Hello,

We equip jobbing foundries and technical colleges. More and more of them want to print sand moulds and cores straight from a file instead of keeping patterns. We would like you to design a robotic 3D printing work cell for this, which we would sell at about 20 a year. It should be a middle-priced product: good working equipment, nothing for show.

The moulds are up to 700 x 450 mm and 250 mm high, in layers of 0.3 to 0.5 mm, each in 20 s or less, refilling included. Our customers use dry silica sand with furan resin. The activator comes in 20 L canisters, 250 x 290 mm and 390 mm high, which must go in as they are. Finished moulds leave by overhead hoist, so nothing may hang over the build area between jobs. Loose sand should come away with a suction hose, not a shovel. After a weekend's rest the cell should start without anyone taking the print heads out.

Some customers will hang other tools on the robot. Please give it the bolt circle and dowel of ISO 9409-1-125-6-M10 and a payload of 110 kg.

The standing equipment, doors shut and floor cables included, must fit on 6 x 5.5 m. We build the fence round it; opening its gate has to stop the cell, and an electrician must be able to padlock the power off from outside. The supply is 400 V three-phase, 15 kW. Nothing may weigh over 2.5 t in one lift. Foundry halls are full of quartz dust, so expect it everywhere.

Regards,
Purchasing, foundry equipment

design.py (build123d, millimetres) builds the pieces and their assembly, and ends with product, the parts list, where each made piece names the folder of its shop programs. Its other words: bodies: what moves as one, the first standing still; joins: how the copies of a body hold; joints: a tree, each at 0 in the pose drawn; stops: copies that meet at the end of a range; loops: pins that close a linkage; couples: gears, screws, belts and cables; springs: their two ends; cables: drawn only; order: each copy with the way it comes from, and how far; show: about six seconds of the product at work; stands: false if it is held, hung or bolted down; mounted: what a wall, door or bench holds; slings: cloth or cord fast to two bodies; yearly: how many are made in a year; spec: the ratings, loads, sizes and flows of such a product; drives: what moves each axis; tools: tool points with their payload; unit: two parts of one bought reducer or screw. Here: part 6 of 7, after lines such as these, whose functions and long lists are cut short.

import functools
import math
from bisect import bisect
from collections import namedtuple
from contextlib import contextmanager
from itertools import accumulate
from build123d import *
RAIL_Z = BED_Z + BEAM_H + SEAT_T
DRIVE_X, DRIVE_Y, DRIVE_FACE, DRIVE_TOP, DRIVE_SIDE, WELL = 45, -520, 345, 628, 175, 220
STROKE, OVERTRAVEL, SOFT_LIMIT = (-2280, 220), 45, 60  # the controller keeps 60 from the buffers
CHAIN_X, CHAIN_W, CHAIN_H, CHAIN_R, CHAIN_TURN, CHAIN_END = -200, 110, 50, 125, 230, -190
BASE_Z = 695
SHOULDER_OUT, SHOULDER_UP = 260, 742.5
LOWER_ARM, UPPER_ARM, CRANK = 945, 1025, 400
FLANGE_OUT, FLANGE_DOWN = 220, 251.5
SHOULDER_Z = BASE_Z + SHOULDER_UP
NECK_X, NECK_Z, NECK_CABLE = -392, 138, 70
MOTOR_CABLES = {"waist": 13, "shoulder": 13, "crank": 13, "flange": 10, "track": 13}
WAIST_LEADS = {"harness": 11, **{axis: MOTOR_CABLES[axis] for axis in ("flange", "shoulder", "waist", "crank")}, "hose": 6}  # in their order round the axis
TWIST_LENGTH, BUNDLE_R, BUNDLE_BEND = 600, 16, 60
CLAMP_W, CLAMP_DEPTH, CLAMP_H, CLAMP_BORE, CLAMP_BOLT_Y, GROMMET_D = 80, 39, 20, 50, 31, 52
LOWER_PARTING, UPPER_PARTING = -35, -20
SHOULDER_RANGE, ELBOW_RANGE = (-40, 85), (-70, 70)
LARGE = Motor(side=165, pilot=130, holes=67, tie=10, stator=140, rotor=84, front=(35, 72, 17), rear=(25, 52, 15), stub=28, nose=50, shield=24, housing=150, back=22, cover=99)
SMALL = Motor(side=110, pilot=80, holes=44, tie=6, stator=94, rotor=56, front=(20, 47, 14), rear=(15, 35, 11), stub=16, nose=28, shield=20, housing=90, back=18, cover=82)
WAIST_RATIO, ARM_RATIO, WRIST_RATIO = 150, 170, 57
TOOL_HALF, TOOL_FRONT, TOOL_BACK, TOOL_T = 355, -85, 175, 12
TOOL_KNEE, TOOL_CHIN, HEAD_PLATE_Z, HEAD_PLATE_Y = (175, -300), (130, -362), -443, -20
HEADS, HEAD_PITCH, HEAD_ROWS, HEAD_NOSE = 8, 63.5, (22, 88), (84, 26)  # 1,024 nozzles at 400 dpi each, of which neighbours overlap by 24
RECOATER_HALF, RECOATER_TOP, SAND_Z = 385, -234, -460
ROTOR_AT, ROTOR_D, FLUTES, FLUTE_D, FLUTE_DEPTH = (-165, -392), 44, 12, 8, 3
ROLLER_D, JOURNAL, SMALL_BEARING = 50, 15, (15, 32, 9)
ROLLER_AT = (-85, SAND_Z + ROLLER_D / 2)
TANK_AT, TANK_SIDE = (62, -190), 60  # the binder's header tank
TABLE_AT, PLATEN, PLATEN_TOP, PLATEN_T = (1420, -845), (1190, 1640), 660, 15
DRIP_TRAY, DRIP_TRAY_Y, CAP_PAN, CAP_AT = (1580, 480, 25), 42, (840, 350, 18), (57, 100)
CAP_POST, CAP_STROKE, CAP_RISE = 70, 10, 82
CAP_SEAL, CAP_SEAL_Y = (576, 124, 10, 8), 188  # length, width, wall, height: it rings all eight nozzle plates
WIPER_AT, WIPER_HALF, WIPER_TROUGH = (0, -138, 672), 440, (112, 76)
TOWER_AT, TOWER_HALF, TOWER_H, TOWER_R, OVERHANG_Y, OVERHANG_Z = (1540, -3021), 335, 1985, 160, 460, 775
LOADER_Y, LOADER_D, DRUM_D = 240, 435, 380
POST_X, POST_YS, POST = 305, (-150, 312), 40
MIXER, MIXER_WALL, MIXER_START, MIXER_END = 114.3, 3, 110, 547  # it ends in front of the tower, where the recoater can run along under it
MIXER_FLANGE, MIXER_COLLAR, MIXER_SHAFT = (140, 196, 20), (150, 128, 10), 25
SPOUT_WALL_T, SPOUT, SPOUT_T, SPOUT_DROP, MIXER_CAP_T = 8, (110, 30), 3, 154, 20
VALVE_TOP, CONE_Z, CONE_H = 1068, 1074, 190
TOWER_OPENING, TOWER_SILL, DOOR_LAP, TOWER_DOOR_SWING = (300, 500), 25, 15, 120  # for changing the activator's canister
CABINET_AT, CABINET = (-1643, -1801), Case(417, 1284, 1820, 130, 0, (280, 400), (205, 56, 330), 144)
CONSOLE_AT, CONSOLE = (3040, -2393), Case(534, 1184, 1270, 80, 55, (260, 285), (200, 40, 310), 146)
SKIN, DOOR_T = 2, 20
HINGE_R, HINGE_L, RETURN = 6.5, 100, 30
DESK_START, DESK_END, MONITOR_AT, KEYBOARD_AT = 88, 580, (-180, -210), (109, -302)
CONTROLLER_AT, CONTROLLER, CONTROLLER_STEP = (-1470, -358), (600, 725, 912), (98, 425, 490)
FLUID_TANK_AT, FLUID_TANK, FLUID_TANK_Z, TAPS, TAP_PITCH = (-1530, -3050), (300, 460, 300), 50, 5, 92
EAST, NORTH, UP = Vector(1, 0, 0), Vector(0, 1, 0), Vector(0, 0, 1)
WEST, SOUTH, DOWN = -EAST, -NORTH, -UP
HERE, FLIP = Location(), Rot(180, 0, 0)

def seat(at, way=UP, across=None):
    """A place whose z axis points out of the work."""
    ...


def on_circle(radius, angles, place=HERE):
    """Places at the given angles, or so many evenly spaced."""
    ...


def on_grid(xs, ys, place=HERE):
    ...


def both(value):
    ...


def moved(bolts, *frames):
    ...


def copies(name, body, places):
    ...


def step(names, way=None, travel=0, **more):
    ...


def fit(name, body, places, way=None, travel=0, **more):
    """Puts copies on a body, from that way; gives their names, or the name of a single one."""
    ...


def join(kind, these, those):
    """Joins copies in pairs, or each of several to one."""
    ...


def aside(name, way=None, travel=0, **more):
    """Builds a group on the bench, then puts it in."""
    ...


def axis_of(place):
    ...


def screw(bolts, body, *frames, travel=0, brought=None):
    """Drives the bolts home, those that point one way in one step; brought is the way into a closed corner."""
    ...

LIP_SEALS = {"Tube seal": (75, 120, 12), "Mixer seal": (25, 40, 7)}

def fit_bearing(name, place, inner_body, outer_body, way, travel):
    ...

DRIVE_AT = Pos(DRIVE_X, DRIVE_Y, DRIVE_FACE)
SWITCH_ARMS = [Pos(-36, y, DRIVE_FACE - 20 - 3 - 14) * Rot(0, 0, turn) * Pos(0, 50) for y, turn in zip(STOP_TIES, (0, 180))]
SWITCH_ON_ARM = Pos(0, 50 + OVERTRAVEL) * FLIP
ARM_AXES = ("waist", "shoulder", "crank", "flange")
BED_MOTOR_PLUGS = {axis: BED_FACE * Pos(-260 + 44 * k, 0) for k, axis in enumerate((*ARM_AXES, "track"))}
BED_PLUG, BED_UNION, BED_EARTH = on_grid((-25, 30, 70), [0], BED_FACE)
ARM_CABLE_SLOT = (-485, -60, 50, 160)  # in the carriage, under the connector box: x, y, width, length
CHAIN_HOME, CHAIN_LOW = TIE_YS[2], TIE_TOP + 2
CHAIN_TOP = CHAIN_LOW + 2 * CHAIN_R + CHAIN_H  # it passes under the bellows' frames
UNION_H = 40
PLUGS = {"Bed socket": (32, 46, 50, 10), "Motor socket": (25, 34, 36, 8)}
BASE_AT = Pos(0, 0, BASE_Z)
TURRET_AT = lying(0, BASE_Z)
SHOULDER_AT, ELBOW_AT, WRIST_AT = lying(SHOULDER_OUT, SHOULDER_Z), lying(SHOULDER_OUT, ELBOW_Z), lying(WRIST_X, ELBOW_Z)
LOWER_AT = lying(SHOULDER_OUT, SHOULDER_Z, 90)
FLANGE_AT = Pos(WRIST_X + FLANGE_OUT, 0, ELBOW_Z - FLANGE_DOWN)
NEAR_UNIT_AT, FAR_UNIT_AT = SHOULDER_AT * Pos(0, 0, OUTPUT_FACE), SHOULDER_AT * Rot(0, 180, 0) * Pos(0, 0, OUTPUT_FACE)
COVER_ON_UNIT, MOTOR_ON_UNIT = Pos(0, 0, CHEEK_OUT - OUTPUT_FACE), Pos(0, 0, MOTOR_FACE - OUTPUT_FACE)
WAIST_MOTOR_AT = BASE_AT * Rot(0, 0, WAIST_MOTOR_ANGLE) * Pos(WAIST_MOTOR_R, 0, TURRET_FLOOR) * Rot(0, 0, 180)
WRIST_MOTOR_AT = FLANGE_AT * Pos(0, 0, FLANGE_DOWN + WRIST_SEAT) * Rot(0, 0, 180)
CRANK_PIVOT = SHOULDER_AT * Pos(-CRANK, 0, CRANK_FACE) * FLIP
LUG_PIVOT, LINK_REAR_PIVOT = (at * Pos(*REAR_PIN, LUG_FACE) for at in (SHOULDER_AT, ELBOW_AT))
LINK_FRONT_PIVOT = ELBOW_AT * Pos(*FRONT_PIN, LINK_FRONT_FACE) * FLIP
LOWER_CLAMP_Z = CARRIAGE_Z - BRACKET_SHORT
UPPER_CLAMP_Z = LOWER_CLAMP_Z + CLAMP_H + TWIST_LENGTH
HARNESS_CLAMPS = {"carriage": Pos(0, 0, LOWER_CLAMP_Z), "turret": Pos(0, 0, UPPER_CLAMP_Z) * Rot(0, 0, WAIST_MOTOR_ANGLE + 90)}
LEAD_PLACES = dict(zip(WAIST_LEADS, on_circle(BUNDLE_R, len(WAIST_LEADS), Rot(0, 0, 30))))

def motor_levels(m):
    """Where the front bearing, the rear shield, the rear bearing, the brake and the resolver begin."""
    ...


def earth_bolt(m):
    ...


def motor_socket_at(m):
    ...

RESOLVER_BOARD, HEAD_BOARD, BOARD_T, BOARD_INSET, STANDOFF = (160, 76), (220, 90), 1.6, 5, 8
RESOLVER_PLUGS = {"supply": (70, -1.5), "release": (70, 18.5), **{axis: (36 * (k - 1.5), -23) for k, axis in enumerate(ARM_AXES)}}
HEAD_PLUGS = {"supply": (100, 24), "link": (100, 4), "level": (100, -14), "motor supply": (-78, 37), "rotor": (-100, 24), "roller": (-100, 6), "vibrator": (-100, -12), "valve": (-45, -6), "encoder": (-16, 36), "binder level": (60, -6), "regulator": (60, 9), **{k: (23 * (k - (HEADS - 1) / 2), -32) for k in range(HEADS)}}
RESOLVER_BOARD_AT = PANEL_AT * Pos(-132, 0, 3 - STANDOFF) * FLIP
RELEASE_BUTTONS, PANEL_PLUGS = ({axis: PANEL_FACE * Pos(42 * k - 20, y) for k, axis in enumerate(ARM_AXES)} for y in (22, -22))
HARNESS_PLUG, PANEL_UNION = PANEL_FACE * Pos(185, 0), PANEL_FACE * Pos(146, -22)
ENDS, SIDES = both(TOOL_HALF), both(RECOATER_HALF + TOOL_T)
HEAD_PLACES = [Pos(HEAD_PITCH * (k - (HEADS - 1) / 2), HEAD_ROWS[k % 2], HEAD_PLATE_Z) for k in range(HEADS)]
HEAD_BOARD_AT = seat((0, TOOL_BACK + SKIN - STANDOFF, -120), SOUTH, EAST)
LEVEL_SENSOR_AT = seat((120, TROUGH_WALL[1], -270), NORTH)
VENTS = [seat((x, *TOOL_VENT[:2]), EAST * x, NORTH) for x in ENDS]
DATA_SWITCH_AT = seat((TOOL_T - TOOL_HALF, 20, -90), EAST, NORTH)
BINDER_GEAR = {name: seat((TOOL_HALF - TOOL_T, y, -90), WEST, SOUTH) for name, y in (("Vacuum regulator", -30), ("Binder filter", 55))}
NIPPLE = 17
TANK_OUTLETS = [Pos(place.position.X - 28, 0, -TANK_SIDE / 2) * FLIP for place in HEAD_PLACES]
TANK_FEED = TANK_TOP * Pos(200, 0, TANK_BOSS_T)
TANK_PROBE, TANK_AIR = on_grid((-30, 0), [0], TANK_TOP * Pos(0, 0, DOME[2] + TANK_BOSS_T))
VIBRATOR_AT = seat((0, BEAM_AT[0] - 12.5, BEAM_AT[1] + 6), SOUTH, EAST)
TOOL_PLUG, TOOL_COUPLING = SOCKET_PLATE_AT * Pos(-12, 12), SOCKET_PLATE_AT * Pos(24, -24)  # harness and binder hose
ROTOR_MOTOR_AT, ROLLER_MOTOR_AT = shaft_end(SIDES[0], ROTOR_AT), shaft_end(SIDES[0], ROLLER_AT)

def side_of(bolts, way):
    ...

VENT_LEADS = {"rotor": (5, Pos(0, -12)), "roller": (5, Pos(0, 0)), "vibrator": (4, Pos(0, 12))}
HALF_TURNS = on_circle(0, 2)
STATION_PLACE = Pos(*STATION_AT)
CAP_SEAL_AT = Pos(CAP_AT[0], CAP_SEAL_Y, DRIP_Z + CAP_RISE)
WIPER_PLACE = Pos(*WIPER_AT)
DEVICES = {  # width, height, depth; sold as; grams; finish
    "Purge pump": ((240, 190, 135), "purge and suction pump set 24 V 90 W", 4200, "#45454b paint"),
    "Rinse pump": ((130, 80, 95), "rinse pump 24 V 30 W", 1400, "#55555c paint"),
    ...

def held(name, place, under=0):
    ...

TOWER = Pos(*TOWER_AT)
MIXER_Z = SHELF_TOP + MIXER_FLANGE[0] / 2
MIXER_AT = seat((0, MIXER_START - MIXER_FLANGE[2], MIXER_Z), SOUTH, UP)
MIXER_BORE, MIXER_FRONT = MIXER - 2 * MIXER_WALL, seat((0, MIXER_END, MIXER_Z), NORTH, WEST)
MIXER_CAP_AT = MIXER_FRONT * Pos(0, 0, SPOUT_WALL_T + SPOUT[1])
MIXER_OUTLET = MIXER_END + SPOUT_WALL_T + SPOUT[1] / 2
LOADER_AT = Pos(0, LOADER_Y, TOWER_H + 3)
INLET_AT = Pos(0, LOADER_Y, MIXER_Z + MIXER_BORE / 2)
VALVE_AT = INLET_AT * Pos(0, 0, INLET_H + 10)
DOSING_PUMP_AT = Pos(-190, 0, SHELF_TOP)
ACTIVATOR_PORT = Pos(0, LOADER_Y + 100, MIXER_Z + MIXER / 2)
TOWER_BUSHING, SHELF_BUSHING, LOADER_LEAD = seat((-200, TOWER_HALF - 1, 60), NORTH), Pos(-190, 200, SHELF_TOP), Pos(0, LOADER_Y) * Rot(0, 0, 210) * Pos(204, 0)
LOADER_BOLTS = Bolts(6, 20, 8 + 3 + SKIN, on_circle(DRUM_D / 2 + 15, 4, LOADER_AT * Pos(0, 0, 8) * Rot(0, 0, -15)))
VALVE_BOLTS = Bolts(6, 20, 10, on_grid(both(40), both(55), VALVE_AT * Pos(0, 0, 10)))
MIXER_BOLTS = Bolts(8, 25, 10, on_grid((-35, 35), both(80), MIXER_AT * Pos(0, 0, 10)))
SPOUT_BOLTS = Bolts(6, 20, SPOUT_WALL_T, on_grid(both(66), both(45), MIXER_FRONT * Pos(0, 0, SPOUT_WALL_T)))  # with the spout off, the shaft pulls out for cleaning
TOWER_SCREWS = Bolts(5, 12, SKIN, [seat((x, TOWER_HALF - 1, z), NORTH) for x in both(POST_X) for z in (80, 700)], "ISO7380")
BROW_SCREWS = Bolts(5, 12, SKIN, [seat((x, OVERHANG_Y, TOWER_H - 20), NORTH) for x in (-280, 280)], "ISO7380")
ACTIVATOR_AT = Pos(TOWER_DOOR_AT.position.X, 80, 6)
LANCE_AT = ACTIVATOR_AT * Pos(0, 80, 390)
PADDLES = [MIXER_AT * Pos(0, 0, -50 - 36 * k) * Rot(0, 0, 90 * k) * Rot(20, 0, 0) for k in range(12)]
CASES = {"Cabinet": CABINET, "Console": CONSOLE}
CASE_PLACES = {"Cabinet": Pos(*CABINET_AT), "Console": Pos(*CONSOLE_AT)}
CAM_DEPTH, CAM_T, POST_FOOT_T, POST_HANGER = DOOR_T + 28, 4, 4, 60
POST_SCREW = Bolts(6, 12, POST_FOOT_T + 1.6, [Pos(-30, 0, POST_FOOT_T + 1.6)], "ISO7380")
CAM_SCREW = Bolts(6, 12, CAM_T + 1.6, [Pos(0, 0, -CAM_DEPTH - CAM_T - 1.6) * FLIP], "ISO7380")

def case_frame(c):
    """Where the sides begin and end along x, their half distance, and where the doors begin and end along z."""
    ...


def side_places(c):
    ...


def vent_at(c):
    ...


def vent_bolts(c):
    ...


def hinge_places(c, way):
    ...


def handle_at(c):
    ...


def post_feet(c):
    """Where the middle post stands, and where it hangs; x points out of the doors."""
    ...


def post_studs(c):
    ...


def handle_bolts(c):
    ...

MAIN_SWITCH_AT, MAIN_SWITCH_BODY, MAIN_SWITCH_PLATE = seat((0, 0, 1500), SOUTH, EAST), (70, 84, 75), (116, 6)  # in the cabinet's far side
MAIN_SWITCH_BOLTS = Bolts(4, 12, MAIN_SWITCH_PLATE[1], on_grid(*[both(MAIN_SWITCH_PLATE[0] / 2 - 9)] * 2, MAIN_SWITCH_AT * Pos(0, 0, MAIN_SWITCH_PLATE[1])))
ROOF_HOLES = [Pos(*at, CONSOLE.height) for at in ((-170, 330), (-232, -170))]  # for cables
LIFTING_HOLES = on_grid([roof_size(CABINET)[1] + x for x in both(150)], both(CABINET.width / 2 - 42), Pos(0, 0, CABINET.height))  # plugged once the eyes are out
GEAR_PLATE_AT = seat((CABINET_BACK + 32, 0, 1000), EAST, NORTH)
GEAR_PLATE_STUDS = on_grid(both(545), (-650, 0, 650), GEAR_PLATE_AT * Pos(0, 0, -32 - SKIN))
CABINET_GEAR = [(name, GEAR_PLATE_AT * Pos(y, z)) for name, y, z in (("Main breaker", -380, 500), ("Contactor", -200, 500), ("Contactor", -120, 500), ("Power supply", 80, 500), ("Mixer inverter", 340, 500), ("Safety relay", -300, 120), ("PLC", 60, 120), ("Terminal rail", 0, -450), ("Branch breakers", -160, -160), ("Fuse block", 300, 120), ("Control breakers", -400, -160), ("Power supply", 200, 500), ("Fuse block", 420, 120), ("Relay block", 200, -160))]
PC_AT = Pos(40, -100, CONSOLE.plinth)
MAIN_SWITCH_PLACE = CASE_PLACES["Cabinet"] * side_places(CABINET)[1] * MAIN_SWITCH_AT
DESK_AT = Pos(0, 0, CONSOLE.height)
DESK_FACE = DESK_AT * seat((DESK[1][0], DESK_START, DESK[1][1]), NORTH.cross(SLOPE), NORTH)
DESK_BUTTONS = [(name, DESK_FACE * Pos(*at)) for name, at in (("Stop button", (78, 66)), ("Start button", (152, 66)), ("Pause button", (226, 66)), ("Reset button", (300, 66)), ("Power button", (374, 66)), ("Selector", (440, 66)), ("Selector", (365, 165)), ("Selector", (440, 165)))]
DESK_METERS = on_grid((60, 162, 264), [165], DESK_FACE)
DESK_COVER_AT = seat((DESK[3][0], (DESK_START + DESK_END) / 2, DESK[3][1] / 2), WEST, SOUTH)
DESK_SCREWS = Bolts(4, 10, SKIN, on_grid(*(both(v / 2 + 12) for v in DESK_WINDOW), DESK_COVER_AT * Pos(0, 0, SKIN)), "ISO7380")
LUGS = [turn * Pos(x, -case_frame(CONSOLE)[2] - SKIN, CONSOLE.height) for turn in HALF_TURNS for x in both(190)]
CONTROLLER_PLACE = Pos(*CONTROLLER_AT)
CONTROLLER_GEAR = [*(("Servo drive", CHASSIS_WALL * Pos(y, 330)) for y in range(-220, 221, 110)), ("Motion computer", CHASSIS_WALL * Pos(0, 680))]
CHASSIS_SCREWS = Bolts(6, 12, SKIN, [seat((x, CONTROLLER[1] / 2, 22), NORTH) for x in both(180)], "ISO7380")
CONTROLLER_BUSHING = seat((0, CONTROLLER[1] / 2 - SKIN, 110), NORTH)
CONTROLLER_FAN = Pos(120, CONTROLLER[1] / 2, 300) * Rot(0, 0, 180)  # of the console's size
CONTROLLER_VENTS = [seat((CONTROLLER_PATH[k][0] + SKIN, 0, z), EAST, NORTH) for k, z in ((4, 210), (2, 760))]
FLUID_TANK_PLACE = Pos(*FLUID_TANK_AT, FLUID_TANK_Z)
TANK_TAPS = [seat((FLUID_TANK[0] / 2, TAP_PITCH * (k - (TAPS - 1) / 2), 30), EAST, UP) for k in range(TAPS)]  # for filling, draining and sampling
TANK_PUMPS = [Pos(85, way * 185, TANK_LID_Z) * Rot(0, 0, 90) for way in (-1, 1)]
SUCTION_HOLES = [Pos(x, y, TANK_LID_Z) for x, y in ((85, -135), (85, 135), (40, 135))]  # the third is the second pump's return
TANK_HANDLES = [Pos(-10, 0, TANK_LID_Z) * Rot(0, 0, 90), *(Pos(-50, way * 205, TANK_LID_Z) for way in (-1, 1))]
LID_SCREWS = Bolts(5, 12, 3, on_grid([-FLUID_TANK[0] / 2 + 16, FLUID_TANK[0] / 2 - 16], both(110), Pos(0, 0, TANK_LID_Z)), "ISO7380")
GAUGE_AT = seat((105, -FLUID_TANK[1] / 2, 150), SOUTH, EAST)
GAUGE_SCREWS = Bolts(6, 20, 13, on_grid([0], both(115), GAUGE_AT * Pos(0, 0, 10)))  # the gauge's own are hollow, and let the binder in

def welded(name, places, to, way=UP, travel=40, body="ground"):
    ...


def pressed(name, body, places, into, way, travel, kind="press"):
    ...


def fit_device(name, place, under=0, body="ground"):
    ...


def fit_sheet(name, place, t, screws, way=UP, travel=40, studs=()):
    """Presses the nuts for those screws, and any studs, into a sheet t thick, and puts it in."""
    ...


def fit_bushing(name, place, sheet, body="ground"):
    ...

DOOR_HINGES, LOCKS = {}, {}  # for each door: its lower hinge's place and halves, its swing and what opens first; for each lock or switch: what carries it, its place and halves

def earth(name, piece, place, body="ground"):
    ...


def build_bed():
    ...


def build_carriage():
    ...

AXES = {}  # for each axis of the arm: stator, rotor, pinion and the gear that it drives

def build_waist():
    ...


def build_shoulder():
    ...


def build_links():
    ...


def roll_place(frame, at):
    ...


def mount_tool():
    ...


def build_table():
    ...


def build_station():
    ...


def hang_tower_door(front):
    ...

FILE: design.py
def build_tower():
    at = TOWER
    floor = fit("Tower floor", "ground", at, UP, 40)
    posts = [p for name, y in zip(("Tower rear post", "Tower front post"), POST_YS) for p in welded(name, on_grid(both(POST_X), [y], at), floor)]
    shelf = welded("Tower shelf", at, posts, travel=1300)
    welded("Tower top", at, posts)
    earth("tower", floor, at * Pos(-200, 250, 6))
    fit_bushing("Well bushing", at * SHELF_BUSHING, shelf)
    saddle = welded("Mixer saddle", at * Pos(0, POST_YS[1]), shelf)
    with aside("mixer barrel", path=[(0, 0, 50), (0, 400, 0)]):
        barrel = fit("Mixer barrel", "ground", at * Pos(0, 0, MIXER_Z))
        flange = welded("Mixer flange", at * MIXER_AT, barrel, SOUTH)
        for name, y in (("Mixer collar", OVERHANG_Y + 4), ("Mixer end flange", MIXER_END)):
            welded(name, at * Pos(0, y - MIXER_END) * MIXER_FRONT, barrel, NORTH, 120)
        welded("Orifice plate", at * VALVE_AT, welded("Mixer inlet", at * INLET_AT, barrel))
        welded("Hose nipple", at * ACTIVATOR_PORT, barrel)
    join("weld", [barrel, flange], [saddle, shelf])
    seal_width = LIP_SEALS["Mixer seal"][2]
    pressed("Mixer seal", "ground", at * MIXER_AT * Pos(0, 0, 2 + seal_width - MIXER_FLANGE[2]) * FLIP, flange, SOUTH, 30)
    AXES["mixer"] = copies("Mixer gearmotor", "ground", at * MIXER_AT) + copies("Mixer gearmotor output", "mixer", at * MIXER_AT)
    step(AXES["mixer"], SOUTH, 100)
    screw(MIXER_BOLTS, "ground", at)
    valve = fit("Sand valve", "ground", at * VALVE_AT, UP, 40)
    screw(VALVE_BOLTS, "ground", at)
    pressed("Neck sleeve", "ground", at * Pos(0, LOADER_Y, VALVE_TOP), valve, UP, 30)
    fit_device("Dosing pump", at * DOSING_PUMP_AT)
    with aside("tower shell", path=[(0, 0, 40), (0, -2 * OVERHANG_Y, 0)]):
        back = fit_sheet("Tower back", at, SKIN, [moved(BROW_SCREWS, at)])
        earth("tower shell", back, at * seat((-200, SKIN - TOWER_HALF, 150), NORTH))
        for x, way in ((-TOWER_HALF, WEST), (TOWER_HALF - SKIN, EAST)):
            welded("Tower side", at * Pos(x, 0), back, way)
    with aside("sand hopper", UP, TOWER_H - CONE_Z + 50):
        drum = fit("Hopper drum", "ground", at * Pos(0, LOADER_Y))
        cone = welded("Hopper cone", at * Pos(0, LOADER_Y, CONE_Z), drum, DOWN)
        welded("Hopper neck", at * Pos(0, LOADER_Y, CONE_Z), cone, DOWN)
        welded("Hopper ring", at * LOADER_AT, drum)
    with aside("sand loader", UP, 240):
        fit("Sand loader", "ground", at * LOADER_AT)
        fit("Lid seal", "ground", at * LOADER_AT, DOWN, 230)
    screw(LOADER_BOLTS, "ground", at)
    with aside("tower front", NORTH, 260):
        front = fit("Tower front", "ground", at)
        fit_bushing("Sheet bushing", at * TOWER_BUSHING, front)
        earth("tower front", front, at * seat((-240, TOWER_HALF - 1 - SKIN, 190), SOUTH))
    screw(TOWER_SCREWS, "ground", at)
    screw(BROW_SCREWS, "ground", at)
    with aside("activator", path=[(0, 0, TOWER_SILL + 10), (0, 450, 0)]):
        canister = fit("Canister", "ground", at * ACTIVATOR_AT)
        pressed("Suction lance", "ground", at * LANCE_AT, canister, UP, 400, "rests")
    join("rests", canister, floor)
    hang_tower_door(front)
    with aside("mixer shaft", NORTH, 560):
        shaft = fit("Mixer shaft", "mixer", at * MIXER_AT)
        for paddle in PADDLES:
            welded("Mixer paddle", at * paddle, shaft, Plane(paddle).x_dir, body="mixer")
    with aside("spout", NORTH, 80):
        cap = fit("Mixer cap", "ground", at * MIXER_CAP_AT)
        welded("Spout wall", at * MIXER_FRONT, welded("Sand spout", at * MIXER_CAP_AT, cap, SOUTH), SOUTH)
        fit_bearing("Roll bearing", at * MIXER_CAP_AT * Pos(0, 0, seal_width + 1), "mixer", "ground", SOUTH, 70)
        pressed("Mixer seal", "ground", at * MIXER_CAP_AT * Pos(0, 0, seal_width) * FLIP, cap, SOUTH, 60)
    screw(SPOUT_BOLTS, "ground", at, travel=70)


def build_case(name):
    """The plinth, sides, roof and fans of the cabinet or the console."""
    c, at = CASES[name], CASE_PLACES[name]
    plinth = fit_sheet(f"{name} plinth", at, 3, [held("Console PC", at * PC_AT)] * (c is CONSOLE), studs=[at * s for s in post_studs(c)])
    fit_bushing("Plinth bushing", at * Pos(-60, 380, c.plinth), plinth)
    earth(name, plinth, at * Pos(40, 400, c.plinth))
    sides = []
    for place, switched in zip(side_places(c), (False, c is CABINET)):
        screws = [moved(bolts, at * place) for bolts in [vent_bolts(c)] + [MAIN_SWITCH_BOLTS] * switched]
        sides.append(fit_sheet(f"{name} switch side" if switched else f"{name} side", at * place, SKIN, screws))
    join("weld", sides, plinth)
    with aside(f"{name.lower()} roof", UP, 80):
        roof = fit(f"{name} roof", "ground", at)
        welded("Post hanger", [at * turn * post_feet(c)[1] * Pos(0, 0, -POST_HANGER / 2) for turn in HALF_TURNS[: 1 + bool(c.header)]], roof, DOWN)
    join("weld", roof, sides)
    for side in (at * place for place in side_places(c)):
        fit(f"{name} filter fan", "ground", side * vent_at(c), axis_of(side * vent_at(c)), 80)
        screw(vent_bolts(c)._replace(sunk=14), "ground", side)
    return sides, roof


def hang_doors(name, turn, sides):
    c, at = CASES[name], CASE_PLACES[name] * turn
    out, face = Plane(at).x_dir, f"{name.lower()} {'front' if Plane(at).x_dir.X > 0 else 'rear'}"
    feet, handle, lock = [at * foot for foot in post_feet(c)], at * handle_at(c), f"{face} lock"
    with aside(f"{face} post", out, 90):
        post = fit(f"{name} post", "ground", feet[0])
        for foot in feet:
            welded("Post foot", foot, post, -axis_of(foot))
    for foot in feet:
        fit("Washer M6", "ground", foot * Pos(-30, 0, POST_FOOT_T), axis_of(foot), 25)
    round_post = tuple(out * 120 + NORTH * 350)
    fit("Nut M6", "ground", feet[0] * POST_SCREW.seats[0], path=[(0, 0, 25), round_post])
    screw(POST_SCREW, "ground", feet[1], brought=round_post)
    for hand, way, side in zip(("left", "right"), (-1, 1), sides):
        body = f"{face} {hand} door"
        with aside(body, path=[tuple(Plane(at).y_dir * way * 25), tuple(out * 80)]):
            door = fit(f"{name} {hand} door", body, at)
            for hinge in (at * place for place in hinge_places(c, way)):
                halves = copies("Hinge frame half", "ground", hinge) + copies("Hinge door half", body, hinge)
                step(halves, Plane(at).y_dir * way, 20)
                join("weld", halves, [side, door])
                DOOR_HINGES.setdefault(body, (hinge, halves, c.swing, {lock: 90, **({f"{face} right door": 90} if way < 0 else {})}))
            if c is CABINET:
                pressed("Door gasket", body, at * Pos(0, way * (case_frame(c)[2] - 8 - HINGE_R) / 2), door, -out, 30, "glue")
            earth(body, door, at * seat((c.depth / 2 - SKIN, way * (c.width / 2 - 90), c.plinth + 70), WEST), body)
            if way < 0:
                welded("Door strip" if c.header else "Cabinet door strip", at * Pos(case_frame(c)[1] - SKIN * (c is CABINET), 0), door, Plane(at).y_dir, body=body)
            else:
                halves = copies("Door handle", body, handle) + copies("Lock spindle", lock, handle)
                step(halves, out, CAM_DEPTH + 20)
                screw(handle_bolts(c), body, at)
                fit("Door cam", lock, handle, -out, 15)
                fit("Washer M6", lock, handle * Pos(0, 0, -CAM_DEPTH - CAM_T) * FLIP, -out, 15)
                screw(CAM_SCREW, lock, handle)
                LOCKS[lock] = (body, handle, halves)


def build_cabinet():
    at = CASE_PLACES["Cabinet"]
    sides, roof = build_case("Cabinet")
    pressed("Roof plug", "ground", [at * place for place in LIFTING_HOLES], roof, UP, 20, "snap")
    studs = [at * s for s in GEAR_PLATE_STUDS]
    join("weld", fit_sheet("Cabinet back", at, SKIN, [], WEST, studs=studs), sides)
    with aside("gear plate", EAST, 450):
        fit_sheet("Gear plate", at * GEAR_PLATE_AT, SKIN, [held(name, at * place) for name, place in CABINET_GEAR], None)
        for name, place in CABINET_GEAR:
            fit_device(name, at * place)
    fit("Washer M6", "ground", [s * Pos(0, 0, 2 * SKIN) for s in studs], EAST, 25)
    fit("Nut M6", "ground", [s * Pos(0, 0, 2 * SKIN + 1.6) for s in studs], EAST, 25)
    halves = copies("Main switch", "ground", MAIN_SWITCH_PLACE) + copies("Main switch handle", "main switch", MAIN_SWITCH_PLACE)
    step(halves, NORTH, MAIN_SWITCH_BODY[2] + 15)
    screw(MAIN_SWITCH_BOLTS, "ground", at * side_places(CABINET)[1])
    LOCKS["main switch"] = ("ground", MAIN_SWITCH_PLACE, halves)
    hang_doors("Cabinet", HERE, sides)


def build_console():
    at = CASE_PLACES["Console"]
    sides, roof = build_case("Console")
    fit_device("Console PC", at * PC_AT)
    hang_doors("Console", HALF_TURNS[0], sides)
    hang_doors("Console", HALF_TURNS[1], sides[::-1])
    pressed("Sheet bushing", "ground", [at * place for place in ROOF_HOLES], roof, UP, 30, "snap")
    desk = welded("Button desk", at * DESK_AT, roof)
    for y, way in ((DESK_START, SOUTH), (DESK_END - SKIN, NORTH)):
        welded("Desk end", at * DESK_AT * Pos(0, y), desk, way)
    join("weld", fit_sheet("Desk back", at * DESK_AT, SKIN, [moved(DESK_SCREWS, at * DESK_AT)], WEST), roof)
    welded("Lifting lug", [at * lug for lug in LUGS], roof, travel=70)
    for name, place in (*DESK_BUTTONS, *(("Panel meter", place) for place in DESK_METERS)):
        pressed(name, "ground", at * place, desk, axis_of(DESK_FACE), 80, "snap")  # the buttons have ring nuts
    fit("Desk cover", "ground", at * DESK_AT * DESK_COVER_AT, WEST, 20)
    screw(DESK_SCREWS, "ground", at * DESK_AT)
    monitor = [copies(name, "ground", at * DESK_AT * Pos(*MONITOR_AT))[0] for name in ("Monitor", "Monitor glass")]
    step(monitor, UP, 40)
    join("rests", [monitor[0], fit("Keyboard", "ground", at * DESK_AT * Pos(*KEYBOARD_AT), UP, 40)], roof)


def build_controller():
    at, half = CONTROLLER_PLACE, CONTROLLER[1] / 2
    floor = fit_sheet("Controller floor", at, 3, [moved(CHASSIS_SCREWS, at)])
    fit_bushing("Plinth bushing", at * CONTROLLER_BUSHING, floor)
    earth("controller", floor, at * Pos(120, 200, 3))
    join("weld", fit_sheet("Controller chassis", at, 3, [held(name, at * place) for name, place in CONTROLLER_GEAR], travel=200), floor)
    for name, place in CONTROLLER_GEAR:
        fit_device(name, at * place)
    with aside("controller hood", UP, 850):
        front = fit("Controller front", "ground", at)
        back = welded("Controller back", at, front, WEST)
        welded("Controller near side", at * Pos(0, -half), [front, back], SOUTH)
        earth("controller hood", front, at * seat((CONTROLLER[0] / 2 - SKIN, 200, 250), WEST))
        pressed("Filter mat", "ground", [at * place for place in CONTROLLER_VENTS], back, EAST, 20, "glue")
        fan = at * CONTROLLER_FAN
        join("weld", fit_sheet("Controller far side", at * Pos(0, half - SKIN), SKIN, [moved(vent_bolts(CONSOLE), fan)], NORTH), [front, back])
        fit("Console filter fan", "ground", fan * vent_at(CONSOLE), NORTH, 80)
        screw(vent_bolts(CONSOLE)._replace(sunk=14), "ground", fan)
    screw(CHASSIS_SCREWS, "ground", at)


def build_binder_tank():
    at, (depth, length, _) = FLUID_TANK_PLACE, FLUID_TANK
    legs = fit("Tank leg", "ground", on_grid(both(depth / 2 - 22), both(length / 2 - 22), at), UP, 40)
    wall = fit_sheet("Tank wall", at, 3, [moved(side_of(LID_SCREWS, 1), at)])
    join("weld", wall, legs)
    welded("Tap bar", at, wall, WEST)
    back = fit_sheet("Tank back", at, 3, [moved(side_of(LID_SCREWS, -1), at)])
    join("weld", back, wall)
    end = welded("Tank near end", at * Pos(0, -length / 2), [wall, back], SOUTH)
    welded("Gauge bar", at * GAUGE_AT, end, NORTH, length)
    welded("Tank far end", at * Pos(0, length / 2 - 3), [wall, back], NORTH)
    fit("Tap", "ground", [at * tap for tap in TANK_TAPS], EAST, 30)
    fit("Level gauge", "ground", at * GAUGE_AT, SOUTH, 20)
    screw(GAUGE_SCREWS._replace(sunk=10), "ground", at)
    lid = fit_sheet("Tank lid", at, 3, [held("Binder pump", at * place) for place in TANK_PUMPS])
    screw(LID_SCREWS, "ground", at)
    welded("Tank handle", [at * place for place in TANK_HANDLES], lid)
    pressed("Lid bushing", "ground", [at * place for place in SUCTION_HOLES], lid, UP, 30, "snap")
    for place in TANK_PUMPS:
        fit_device("Binder pump", at * place)


for build in (build_bed, build_carriage, build_waist, build_shoulder, build_links, mount_tool, build_table, build_station, build_tower, build_cabinet, build_console, build_controller, build_binder_tank):
    build()

# ==== Motion
def hinge(name, on, moves, place, axis=None, **more):
    return {"name": name, "type": "hinge", "on": on, "moves": moves, "at": tuple(place.position), "axis": tuple(axis or axis_of(place)), **more}


def loop(first, second, pivot):
    return {"between": [first, second], "at": tuple(pivot.position), "axis": tuple(NORTH)}


def tank_port(port, high):
    return tuple((FLANGE_AT * Pos(0, *TANK_AT) * port * Pos(0, 0, high)).position)


def drive(joint, by, rated, peak, speed, brake=False):
    return {"joint": joint, "by": list(by[:2]), "rated": rated, "peak": peak, "speed": speed, "brake": brake}


def reach(out, height):
    """The angles of shoulder and crank that put the sand surface there."""
    x, z = out - SHOULDER_OUT - FLANGE_OUT, height - SAND_Z + FLANGE_DOWN - SHOULDER_Z
    span, rise = math.hypot(x, z), math.atan2(z, x)
    at_shoulder, at_wrist = (math.acos((a * a + span * span - b * b) / (2 * a * span)) for a, b in ((LOWER_ARM, UPPER_ARM), (UPPER_ARM, LOWER_ARM)))
    return {"shoulder": round(90 - math.degrees(rise + at_shoulder), 2), "crank": round(math.degrees(at_wrist - rise), 2)}


JOINTS = [
    {"name": "track", "type": "slide", "on": "ground", "moves": "carriage", "at": (0, 0, RAIL_Z), "axis": tuple(NORTH), "range": STROKE},
    hinge("waist", "carriage", "turret", BASE_AT, range=(-165, 165)),
    hinge("shoulder", "turret", "lower arm", SHOULDER_AT, NORTH, range=SHOULDER_RANGE, after={"crank": 22.5}),
    hinge("crank", "turret", "crank", SHOULDER_AT, NORTH, range=(-20, 120), after={"shoulder": 50}),
    hinge("elbow", "lower arm", "upper arm", ELBOW_AT, NORTH, range=ELBOW_RANGE),  # crank less shoulder: the controller keeps it so
    hinge("wrist", "upper arm", "wrist", WRIST_AT, NORTH),
    hinge("flange", "wrist", "tool", FLANGE_AT, range=(-300, 300)),
    hinge("drive rod", "crank", "drive rod", CRANK_PIVOT, NORTH),
    hinge("rear rod", "turret", "rear rod", LUG_PIVOT, NORTH),
    hinge("elbow link", "upper arm", "elbow link", ELBOW_AT, NORTH),
    hinge("upper rod", "elbow link", "upper rod", LINK_FRONT_PIVOT, NORTH),
    hinge("track pinion", "carriage", "track pinion", DRIVE_AT),
    hinge("waist rotor", "turret", "waist rotor", WAIST_MOTOR_AT),
    hinge("shoulder rotor", "turret", "shoulder rotor", FAR_UNIT_AT, NORTH),
    hinge("crank rotor", "turret", "crank rotor", NEAR_UNIT_AT, NORTH),
    hinge("flange rotor", "wrist", "flange rotor", WRIST_MOTOR_AT),
    hinge("metering rotor", "tool", "metering rotor", roll_place(FLANGE_AT, ROTOR_AT)),
    hinge("spreader roller", "tool", "spreader roller", roll_place(FLANGE_AT, ROLLER_AT)),
    hinge("wiper", "ground", "wiper", roll_place(STATION_PLACE * WIPER_PLACE, (0, 0))),
    hinge("mixer", "ground", "mixer", TOWER * MIXER_AT),
    {"name": "cap", "type": "slide", "on": "ground", "moves": "cap", "at": (*(STATION_PLACE * Pos(*CAP_AT)).position,), "axis": tuple(UP), "range": (-CAP_STROKE, 0)},
    *(hinge(door, "ground", door, place, range=(0, swing), holds_by=halves, after=first) for door, (place, halves, swing, first) in DOOR_HINGES.items()),
    *(hinge(lock, door, lock, place, holds_by=halves) for lock, (door, place, halves) in LOCKS.items()),  # its own stops leave it a quarter turn
]
RATIOS = {"waist": WAIST_RATIO, "shoulder": ARM_RATIO, "crank": ARM_RATIO, "flange": WRIST_RATIO}
LAYER = reach(TABLE_AT[0], PLATEN_TOP + 1)
TROUGH_MOUTH = -184
REFILL_TRACK, PARK_TRACK = STROKE[0] + SOFT_LIMIT, STROKE[1] - SOFT_LIMIT


def under_spout(x):
    """The pose that puts the trough's mouth under the spout, its middle x beside it, and square to the track."""
    out, aside = TOWER_AT[0] + x, TOWER_AT[1] + MIXER_OUTLET - TROUGH_MOUTH - REFILL_TRACK
    turn = round(math.degrees(math.atan2(aside, out)), 2)
    return {"waist": turn, "flange": -turn, **reach(math.hypot(out, aside), MIXER_Z - SPOUT_DROP - 20 - RECOATER_TOP + SAND_Z)}


REFILL = [under_spout(x) for x in (325, 0, -325)]  # the trough is filled from end to end
REFILL_APPROACH = REFILL_TRACK + 160
# Parked, the tool is turned round, with the middle of its heads over the cap's seal.
PARK_AT = (STATION_PLACE * CAP_SEAL_AT * Pos(0, sum(HEAD_ROWS) / 2)).position
PARK_WAIST, PARK_OUT = round(math.degrees(math.atan2(PARK_AT.Y - PARK_TRACK, PARK_AT.X)), 2), math.hypot(PARK_AT.Y - PARK_TRACK, PARK_AT.X)
ON_WIPER, ON_SEAL = WIPER_AT[2] + ROLLER_D / 2 + 1.5, PARK_AT.Z + CAP_SEAL[3] + SAND_Z - HEAD_PLATE_Z + TOOL_T


ON_THE_FLOOR = ("Sole plate", "Table foot", "Station floor", "Tower floor", "Cabinet plinth", "Console plinth", "Controller floor", "Tank leg")

# ==== Cables and hoses
# Every bushing has a cable tie anchor behind it, and along bed and arms the cables lie in clips
CABLES, SHEATH, PALE_SHEATH, EARTH, HOSE = [], "#2e2e30 rubber", "#c8c9c2 rubber", "#9ab52a plastic", "clear"


def cable(d, *runs, finish=SHEATH):
    """Each run is a body and corners on it; the cable goes straight between them and is rounded at each."""
    stations = [(body, Vector(point)) for body, *points in runs for point in points]
    legs = [b[1] - a[1] for a, b in zip(stations, stations[1:])]
    through = [(*stations[0], legs[0])]
    for (body, corner), before, after in zip(stations[1:], legs, legs[1:]):
        run = min(0.48 * before.length, 0.48 * after.length, 20 + 5 * d)
        through += [(body, corner - before.normalized() * run, before), (body, corner + after.normalized() * run, after)]
    through.append((*stations[-1], legs[-1]))
    CABLES.append({"d": d, "finish": finish, "through": [[body, [round(v, 2) for v in point], [round(v, 4) for v in way.normalized()]] for body, point, way in through]})


def points(frame, *spots):
    return [(frame * Pos(*spot)).position for spot in spots]


def plug(place, high=0, clear=50):
    """The way into a socket or a face."""
    return points(place, (0, 0, high + clear), (0, 0, high))


def terminal(name, place, x=0, side=-1):
    """The way down to a terminal under (-1) or on top of (1) a device."""
    w, h, d = DEVICES[name][0]
    return points(place, (x * w, side * (h / 2 + 70), 0.4 * d + 50), (x * w, side * (h / 2 + 30), 0.4 * d), (x * w, side * h / 2, 0.4 * d))


def through_chain(lane, level, socket, tail):
    """From a socket or the union at the far end, along the bed and round the energy chain."""
    x, low, high = CHAIN_X + 14 * lane, CHAIN_LOW + 16 + 14 * level, CHAIN_TOP - 18 - 14 * level
    beside, bend, middle = -278 + 5 * lane, (high - low) / 2, CHAIN_TURN - (CHAIN_TOP - CHAIN_LOW) / 2
    bed = [*plug(socket * FLIP, tail, 90)[::-1], (beside, 640, 330 + 16 * lane + 60 * level), (beside, CHAIN_HOME - 100, 330 + 16 * lane + 60 * level), (-240, CHAIN_HOME - 240, 300), (x, CHAIN_HOME - 110, low + 4), (x, CHAIN_HOME + 30, low)]
    turn = [(x, middle + bend * math.cos(a) / math.cos(math.pi / 8), low + bend + bend * math.sin(a) / math.cos(math.pi / 8)) for a in (k * math.pi / 8 for k in (-3, -1, 1, 3))]
    return ("ground", *bed), ("carriage", *turn, (x, CHAIN_END + 30, high), (x, CHAIN_END - 40, high - 14))


def up_to_panel(k, socket, high):
    """From the chain, over the rail, up through the carriage and under the connector box to its panel."""
    x, y = ARM_CABLE_SLOT[0], ARM_CABLE_SLOT[1] + 22 * (2.5 - k)
    start, end = plug(socket, high, 90)
    return ("carriage", (-240 + 10 * k, -330 - 14 * k, 540), (-380, -340 - 14 * k, 575), (x, y - 110, 575), (x, y, 575), (x, y, 705), (start.X, start.Y, 705), start, end)


# The leads through the waist are sold for torsion of +-360 degrees a metre: robot cables with served screens, PTFE slip tape and a PUR sheath, and a lined robot hose
# Between the clamps they lie loose and greased, with no tie or sleeve. They have 5 of slack there, and are drawn straight
def through_waist(lead, socket, tail, *runs, rise=48, finish=PALE_SHEATH):
    """A lead from behind the panel, through the base's neck, down through the carriage and up the axis; it turns off to its runs so far above the upper clamp."""
    x, y, _ = LEAD_PLACES[lead].position
    low, high = LOWER_CLAMP_Z + CLAMP_H / 2, UPPER_CLAMP_Z - CLAMP_H / 2
    bottom = low - CLAMP_H - BUNDLE_BEND
    neck = points(BASE_AT * Pos(-x, y, -x), (NECK_X - 60, 0, NECK_Z), (NECK_X + 60, 0, NECK_Z), (-285, 0, 50), (-2 * BUNDLE_BEND, 0, 40), (-2 * BUNDLE_BEND, 0, bottom - BASE_Z))
    cable(WAIST_LEADS[lead], ("carriage", *plug(socket * FLIP, tail, 80)[::-1], *neck, (x, y, bottom - x)), ("turret", (x, y, high + CLAMP_H + rise)), *runs, finish=finish)
    through = CABLES[-1]["through"]
    k = [body for body, *_ in through].index("turret")
    through[k:k] = [[body, [round(x, 2), round(y, 2), z], list(UP)] for body, z in zip(HARNESS_CLAMPS, (low, high))]  # where it leaves each clamp


def along_arm(lane):
    """From the turret through both arms to the far slot, with slack for the shoulder, the elbow and the wrist."""
    y = LOWER_PARTING + 13 * lane
    return (
        ("turret", *points(TURRET_AT, (110, 553, y), (180, 455, y), (300, 460, y), (300, 575, y), (60, 600, y), (70, 740, y), (75, 900, y))),
        ("lower arm", *points(LOWER_AT, (222, 130, y), (232, 75, y), (300, 20, y), (390, -75, y), (480, 55, y), (570, -75, y), (670, 45, y), (796, -60, y), (812, -125, y))),
        ("upper arm", *points(ELBOW_AT, (205, -60, y), (215, 40, y), (320, 135, y / 2), (430, 30, y / 2), (530, 100, y / 2), (640, 30, y / 2), (790, 28 + 12 * lane, 0), (890 + 16 * lane, 10, -45), (905 + 16 * lane, 8, -105))),
        ("wrist", *points(WRIST_AT, (-110, 30 + 14 * lane, -200), (0, 60 + 14 * lane, -200), (70, 14 * lane, -170))),
    )


HARNESS_FORK = (110, 90, -90)


def port_of(name, y):
    return plug(FLANGE_AT * BINDER_GEAR[name] * Pos(0, y), DEVICES[name][0][2], 35)


def wire_arm():
    socket_of = {"waist": WAIST_MOTOR_AT * motor_socket_at(LARGE), "shoulder": FAR_UNIT_AT * MOTOR_ON_UNIT * motor_socket_at(LARGE), "crank": NEAR_UNIT_AT * MOTOR_ON_UNIT * motor_socket_at(LARGE), "flange": WRIST_MOTOR_AT * motor_socket_at(SMALL)}
    (high, tail), (harness_high, harness_tail) = PLUGS["Motor socket"][2:], PLUGS["Bed socket"][2:]
    cable(13, *through_chain(2, 0, BED_MOTOR_PLUGS["track"], tail), ("carriage", (-165, -400, 540), *points(DRIVE_AT, (-170, 0, 150), (-WELL / 2, 0, 150), (-DRIVE_SIDE / 2, 0, 150))))
    for k, axis in enumerate(ARM_AXES):
        cable(MOTOR_CABLES[axis], *through_chain(k - 2, 0, BED_MOTOR_PLUGS[axis], tail), up_to_panel(k, PANEL_PLUGS[axis], high))
        cable(5, ("carriage", *plug(PANEL_PLUGS[axis] * FLIP, tail, 40 + 8 * k)[::-1], *plug(RESOLVER_BOARD_AT * Pos(*RESOLVER_PLUGS[axis]), BOARD_T, 45 + 8 * k)))  # resolver and brake
        for pole, pin in ((-1, 0), (1, k + 1)):
            cable(2, ("carriage", *plug(RESOLVER_BOARD_AT * Pos(*RESOLVER_PLUGS["release"]) * Pos(0, 3.81 * (pin - 2)), BOARD_T, 60)[::-1], *plug(RELEASE_BUTTONS[axis] * FLIP * Pos(0, 5 * pole), 42, 30)))
    cable(6, *through_chain(1, 1, BED_UNION, 14), up_to_panel(4, PANEL_UNION, UNION_H), finish=HOSE)
    cable(13, *through_chain(-1, 1, BED_PLUG, harness_tail), up_to_panel(5, HARNESS_PLUG, harness_high))
    cable(7, ("carriage", *plug(HARNESS_PLUG * FLIP, harness_tail, 90)[::-1], *plug(RESOLVER_BOARD_AT * Pos(*RESOLVER_PLUGS["supply"]), BOARD_T, 90)))

    through_waist("waist", PANEL_PLUGS["waist"], tail, ("turret", *points(BASE_AT, (-65, -90, 553), (-70, -90, 440), (-235, -15, 470)), *plug(socket_of["waist"], high, 65)), finish=SHEATH)
    for axis, side, rise in (("shoulder", 1, 150), ("crank", -1, 48)):
        way_out = points(BASE_AT, (48, -100, 553), (8, -200, 480), (70, -270, 490)) if side < 0 else points(BASE_AT, (-10, 200, 680), (20, 270, 620))
        through_waist(axis, PANEL_PLUGS[axis], tail, ("turret", *way_out, *points(BASE_AT, (220, 460 * side, 540)), *plug(socket_of[axis], high)), rise=rise)
    through_waist("flange", PANEL_PLUGS["flange"], tail, *along_arm(-1), ("wrist", *plug(socket_of["flange"], high)), rise=56)

    def to_tool(k, socket, high):
        """The loop behind the tool that the flange draws up as it turns, and the way down to its plug."""
        loop = points(FLANGE_AT, (-30, 200 + 10 * k, -330), (110, 200 + 10 * k, -330), (120 + 60 * k, 200 + 10 * k, 85))
        return ("wrist", *points(FLANGE_AT, (-40, 200 + 10 * k, 170))), ("tool", *loop, *plug(FLANGE_AT * socket, high, 65))

    through_waist("harness", HARNESS_PLUG, harness_tail, *along_arm(0), *to_tool(0, TOOL_PLUG, harness_high))
    through_waist("hose", PANEL_UNION, 14, *along_arm(1), *to_tool(1, TOOL_COUPLING, UNION_H), finish=HOSE)
    for body, m, motor in (("turret", LARGE, WAIST_MOTOR_AT), ("turret", LARGE, FAR_UNIT_AT * MOTOR_ON_UNIT), ("turret", LARGE, NEAR_UNIT_AT * MOTOR_ON_UNIT), ("wrist", SMALL, WRIST_MOTOR_AT)):
        _, back, _, _, resolver = motor_levels(m)
        _, y, z = motor_socket_at(m).position
        lead, inside = 7 - m.stator / 2, (0, y + PLUGS["Motor socket"][3], z)  # from the socket to winding, brake and resolver
        core, lug = 4 if m is LARGE else 2.5, earth_bolt(m).seats[0] * Pos(-9, 0)
        for x, off, _ in (place.position for place in on_circle(2.4, 3)):
            cable(core, (body, *points(motor, inside, (x, lead + off, z), (x, lead + off, back - 9))))
        cable(core, (body, *points(motor, inside), *plug(motor * lug, 9, z - lug.position.Z - 9)), finish=EARTH)
        cable(3, (body, *points(motor, inside, (-8, lead + 10, z), (-12, lead + 12, resolver))))
        cable(3, (body, *points(motor, inside, (4, lead + 12, z + 8), (4, -m.rear[1] / 2 + 3, resolver + 30), (4, -m.rear[1] / 2 + 3, resolver + 20))))
    for arm, lane in zip(SWITCH_ARMS, (0, 12)):
        tail = plug(arm * SWITCH_ON_ARM, 22, 30)[::-1]
        cable(4, ("ground", *tail, (-100 - lane, tail[1].Y + 10, 256), (-110 - lane, 800, 256), *plug(BED_PLUG * FLIP, harness_tail)))


def wire_tool():
    board, switch, depth = FLANGE_AT * HEAD_BOARD_AT, FLANGE_AT * DATA_SWITCH_AT, DEVICES["Data switch"][0][2]
    for k, head in enumerate(FLANGE_AT * place for place in HEAD_PLACES):
        x = (FLANGE_AT.inverse() * head).position.X
        cable(4, ("tool", *plug(board * Pos(*HEAD_PLUGS[k]), BOARD_T, 25)[::-1], *points(FLANGE_AT, (0.8 * x + 12, 115, -245)), *plug(head * Pos(12, 0), 122, 35)), finish="#b8b8b8 plastic")
        cable(6, ("tool", *plug(FLANGE_AT * Pos(0, *TANK_AT) * TANK_OUTLETS[k], NIPPLE, 20)[::-1], *plug(head * Pos(-28, 0), 128, 20)), finish=HOSE)
        cable(4, ("tool", *plug(switch * Pos(-45 + 10 * k, 6), depth, 40 + 4 * k)[::-1], *points(FLANGE_AT, (x + 30, -40 + 5 * k, -130), (x + 30, 0, -250)), *plug(head * Pos(30, 0), 122, 35)), finish="#3868b0 plastic")
    cable(11, ("tool", *plug(FLANGE_AT * TOOL_PLUG * FLIP, PLUGS["Bed socket"][3], 45)[::-1], *points(FLANGE_AT, HARNESS_FORK), *plug(board * Pos(*HEAD_PLUGS["supply"]), BOARD_T)), finish=PALE_SHEATH)
    cable(6, ("tool", *plug(FLANGE_AT * TOOL_COUPLING * FLIP, 14, 35)[::-1], *port_of("Binder filter", 15)), finish=HOSE)
    for name in ("link", "encoder", "motor supply"):
        cable(5, ("tool", *points(FLANGE_AT, HARNESS_FORK), *plug(board * Pos(*HEAD_PLUGS[name]), BOARD_T)))
    cable(6, ("tool", *points(FLANGE_AT, HARNESS_FORK, (40, 104, -88), (-90, 104, -86)), *plug(switch * Pos(42, 6), depth)))

    def from_board(name, d, *way):
        cable(d, ("tool", *plug(board * Pos(*HEAD_PLUGS[name]), BOARD_T, 35)[::-1], *way))

    def out_of_vent(name, *way):
        d, place = VENT_LEADS[name]
        from_board(name, d, *points(FLANGE_AT * VENTS[0] * place, (0, 0, -100), (0, 0, 35)), *way)

    for name, motor, end, y in (("rotor", ROTOR_MOTOR_AT, 80, -80), ("roller", ROLLER_MOTOR_AT, 112, -40)):
        out_of_vent(name, *points(FLANGE_AT, (-430, 60, -260), (SIDES[0] - end - 40, y, -370)), *plug(FLANGE_AT * motor, end, 25))
    out_of_vent("vibrator", *points(FLANGE_AT, (-425, 20, -190), (-420, -125, -200), (-340, -250, -220), (-325, -252, -276), (-300, -212, -290), (-200, -222, -340)), *points(FLANGE_AT * VIBRATOR_AT, (-60, 4, 16), (-24, 0, 14)))
    from_board("level", 4, *points(FLANGE_AT, (120, 10, -130)), *plug(FLANGE_AT * LEVEL_SENSOR_AT, 22, 70))
    tank = FLANGE_AT * Pos(0, *TANK_AT)
    probe, feed = tank * TANK_PROBE, tank * TANK_FEED
    from_board("binder level", 4, *points(probe, (20, 50, 40)), *plug(probe, 22, 22))
    from_board("valve", 4, *plug(feed * seat((0, 13, 25), NORTH), 0, 35))
    from_board("regulator", 4, *points(FLANGE_AT, (100, 0, -100)), *port_of("Vacuum regulator", 15))
    cable(6, ("tool", *port_of("Binder filter", -15)[::-1], *points(feed, (40, 0, 90)), *plug(feed, 54, 36)), finish=HOSE)
    cable(6, ("tool", *port_of("Vacuum regulator", -15)[::-1], *points(tank * TANK_AIR, (70, -40, 40)), *plug(tank * TANK_AIR, NIPPLE, 26)), finish=HOSE)
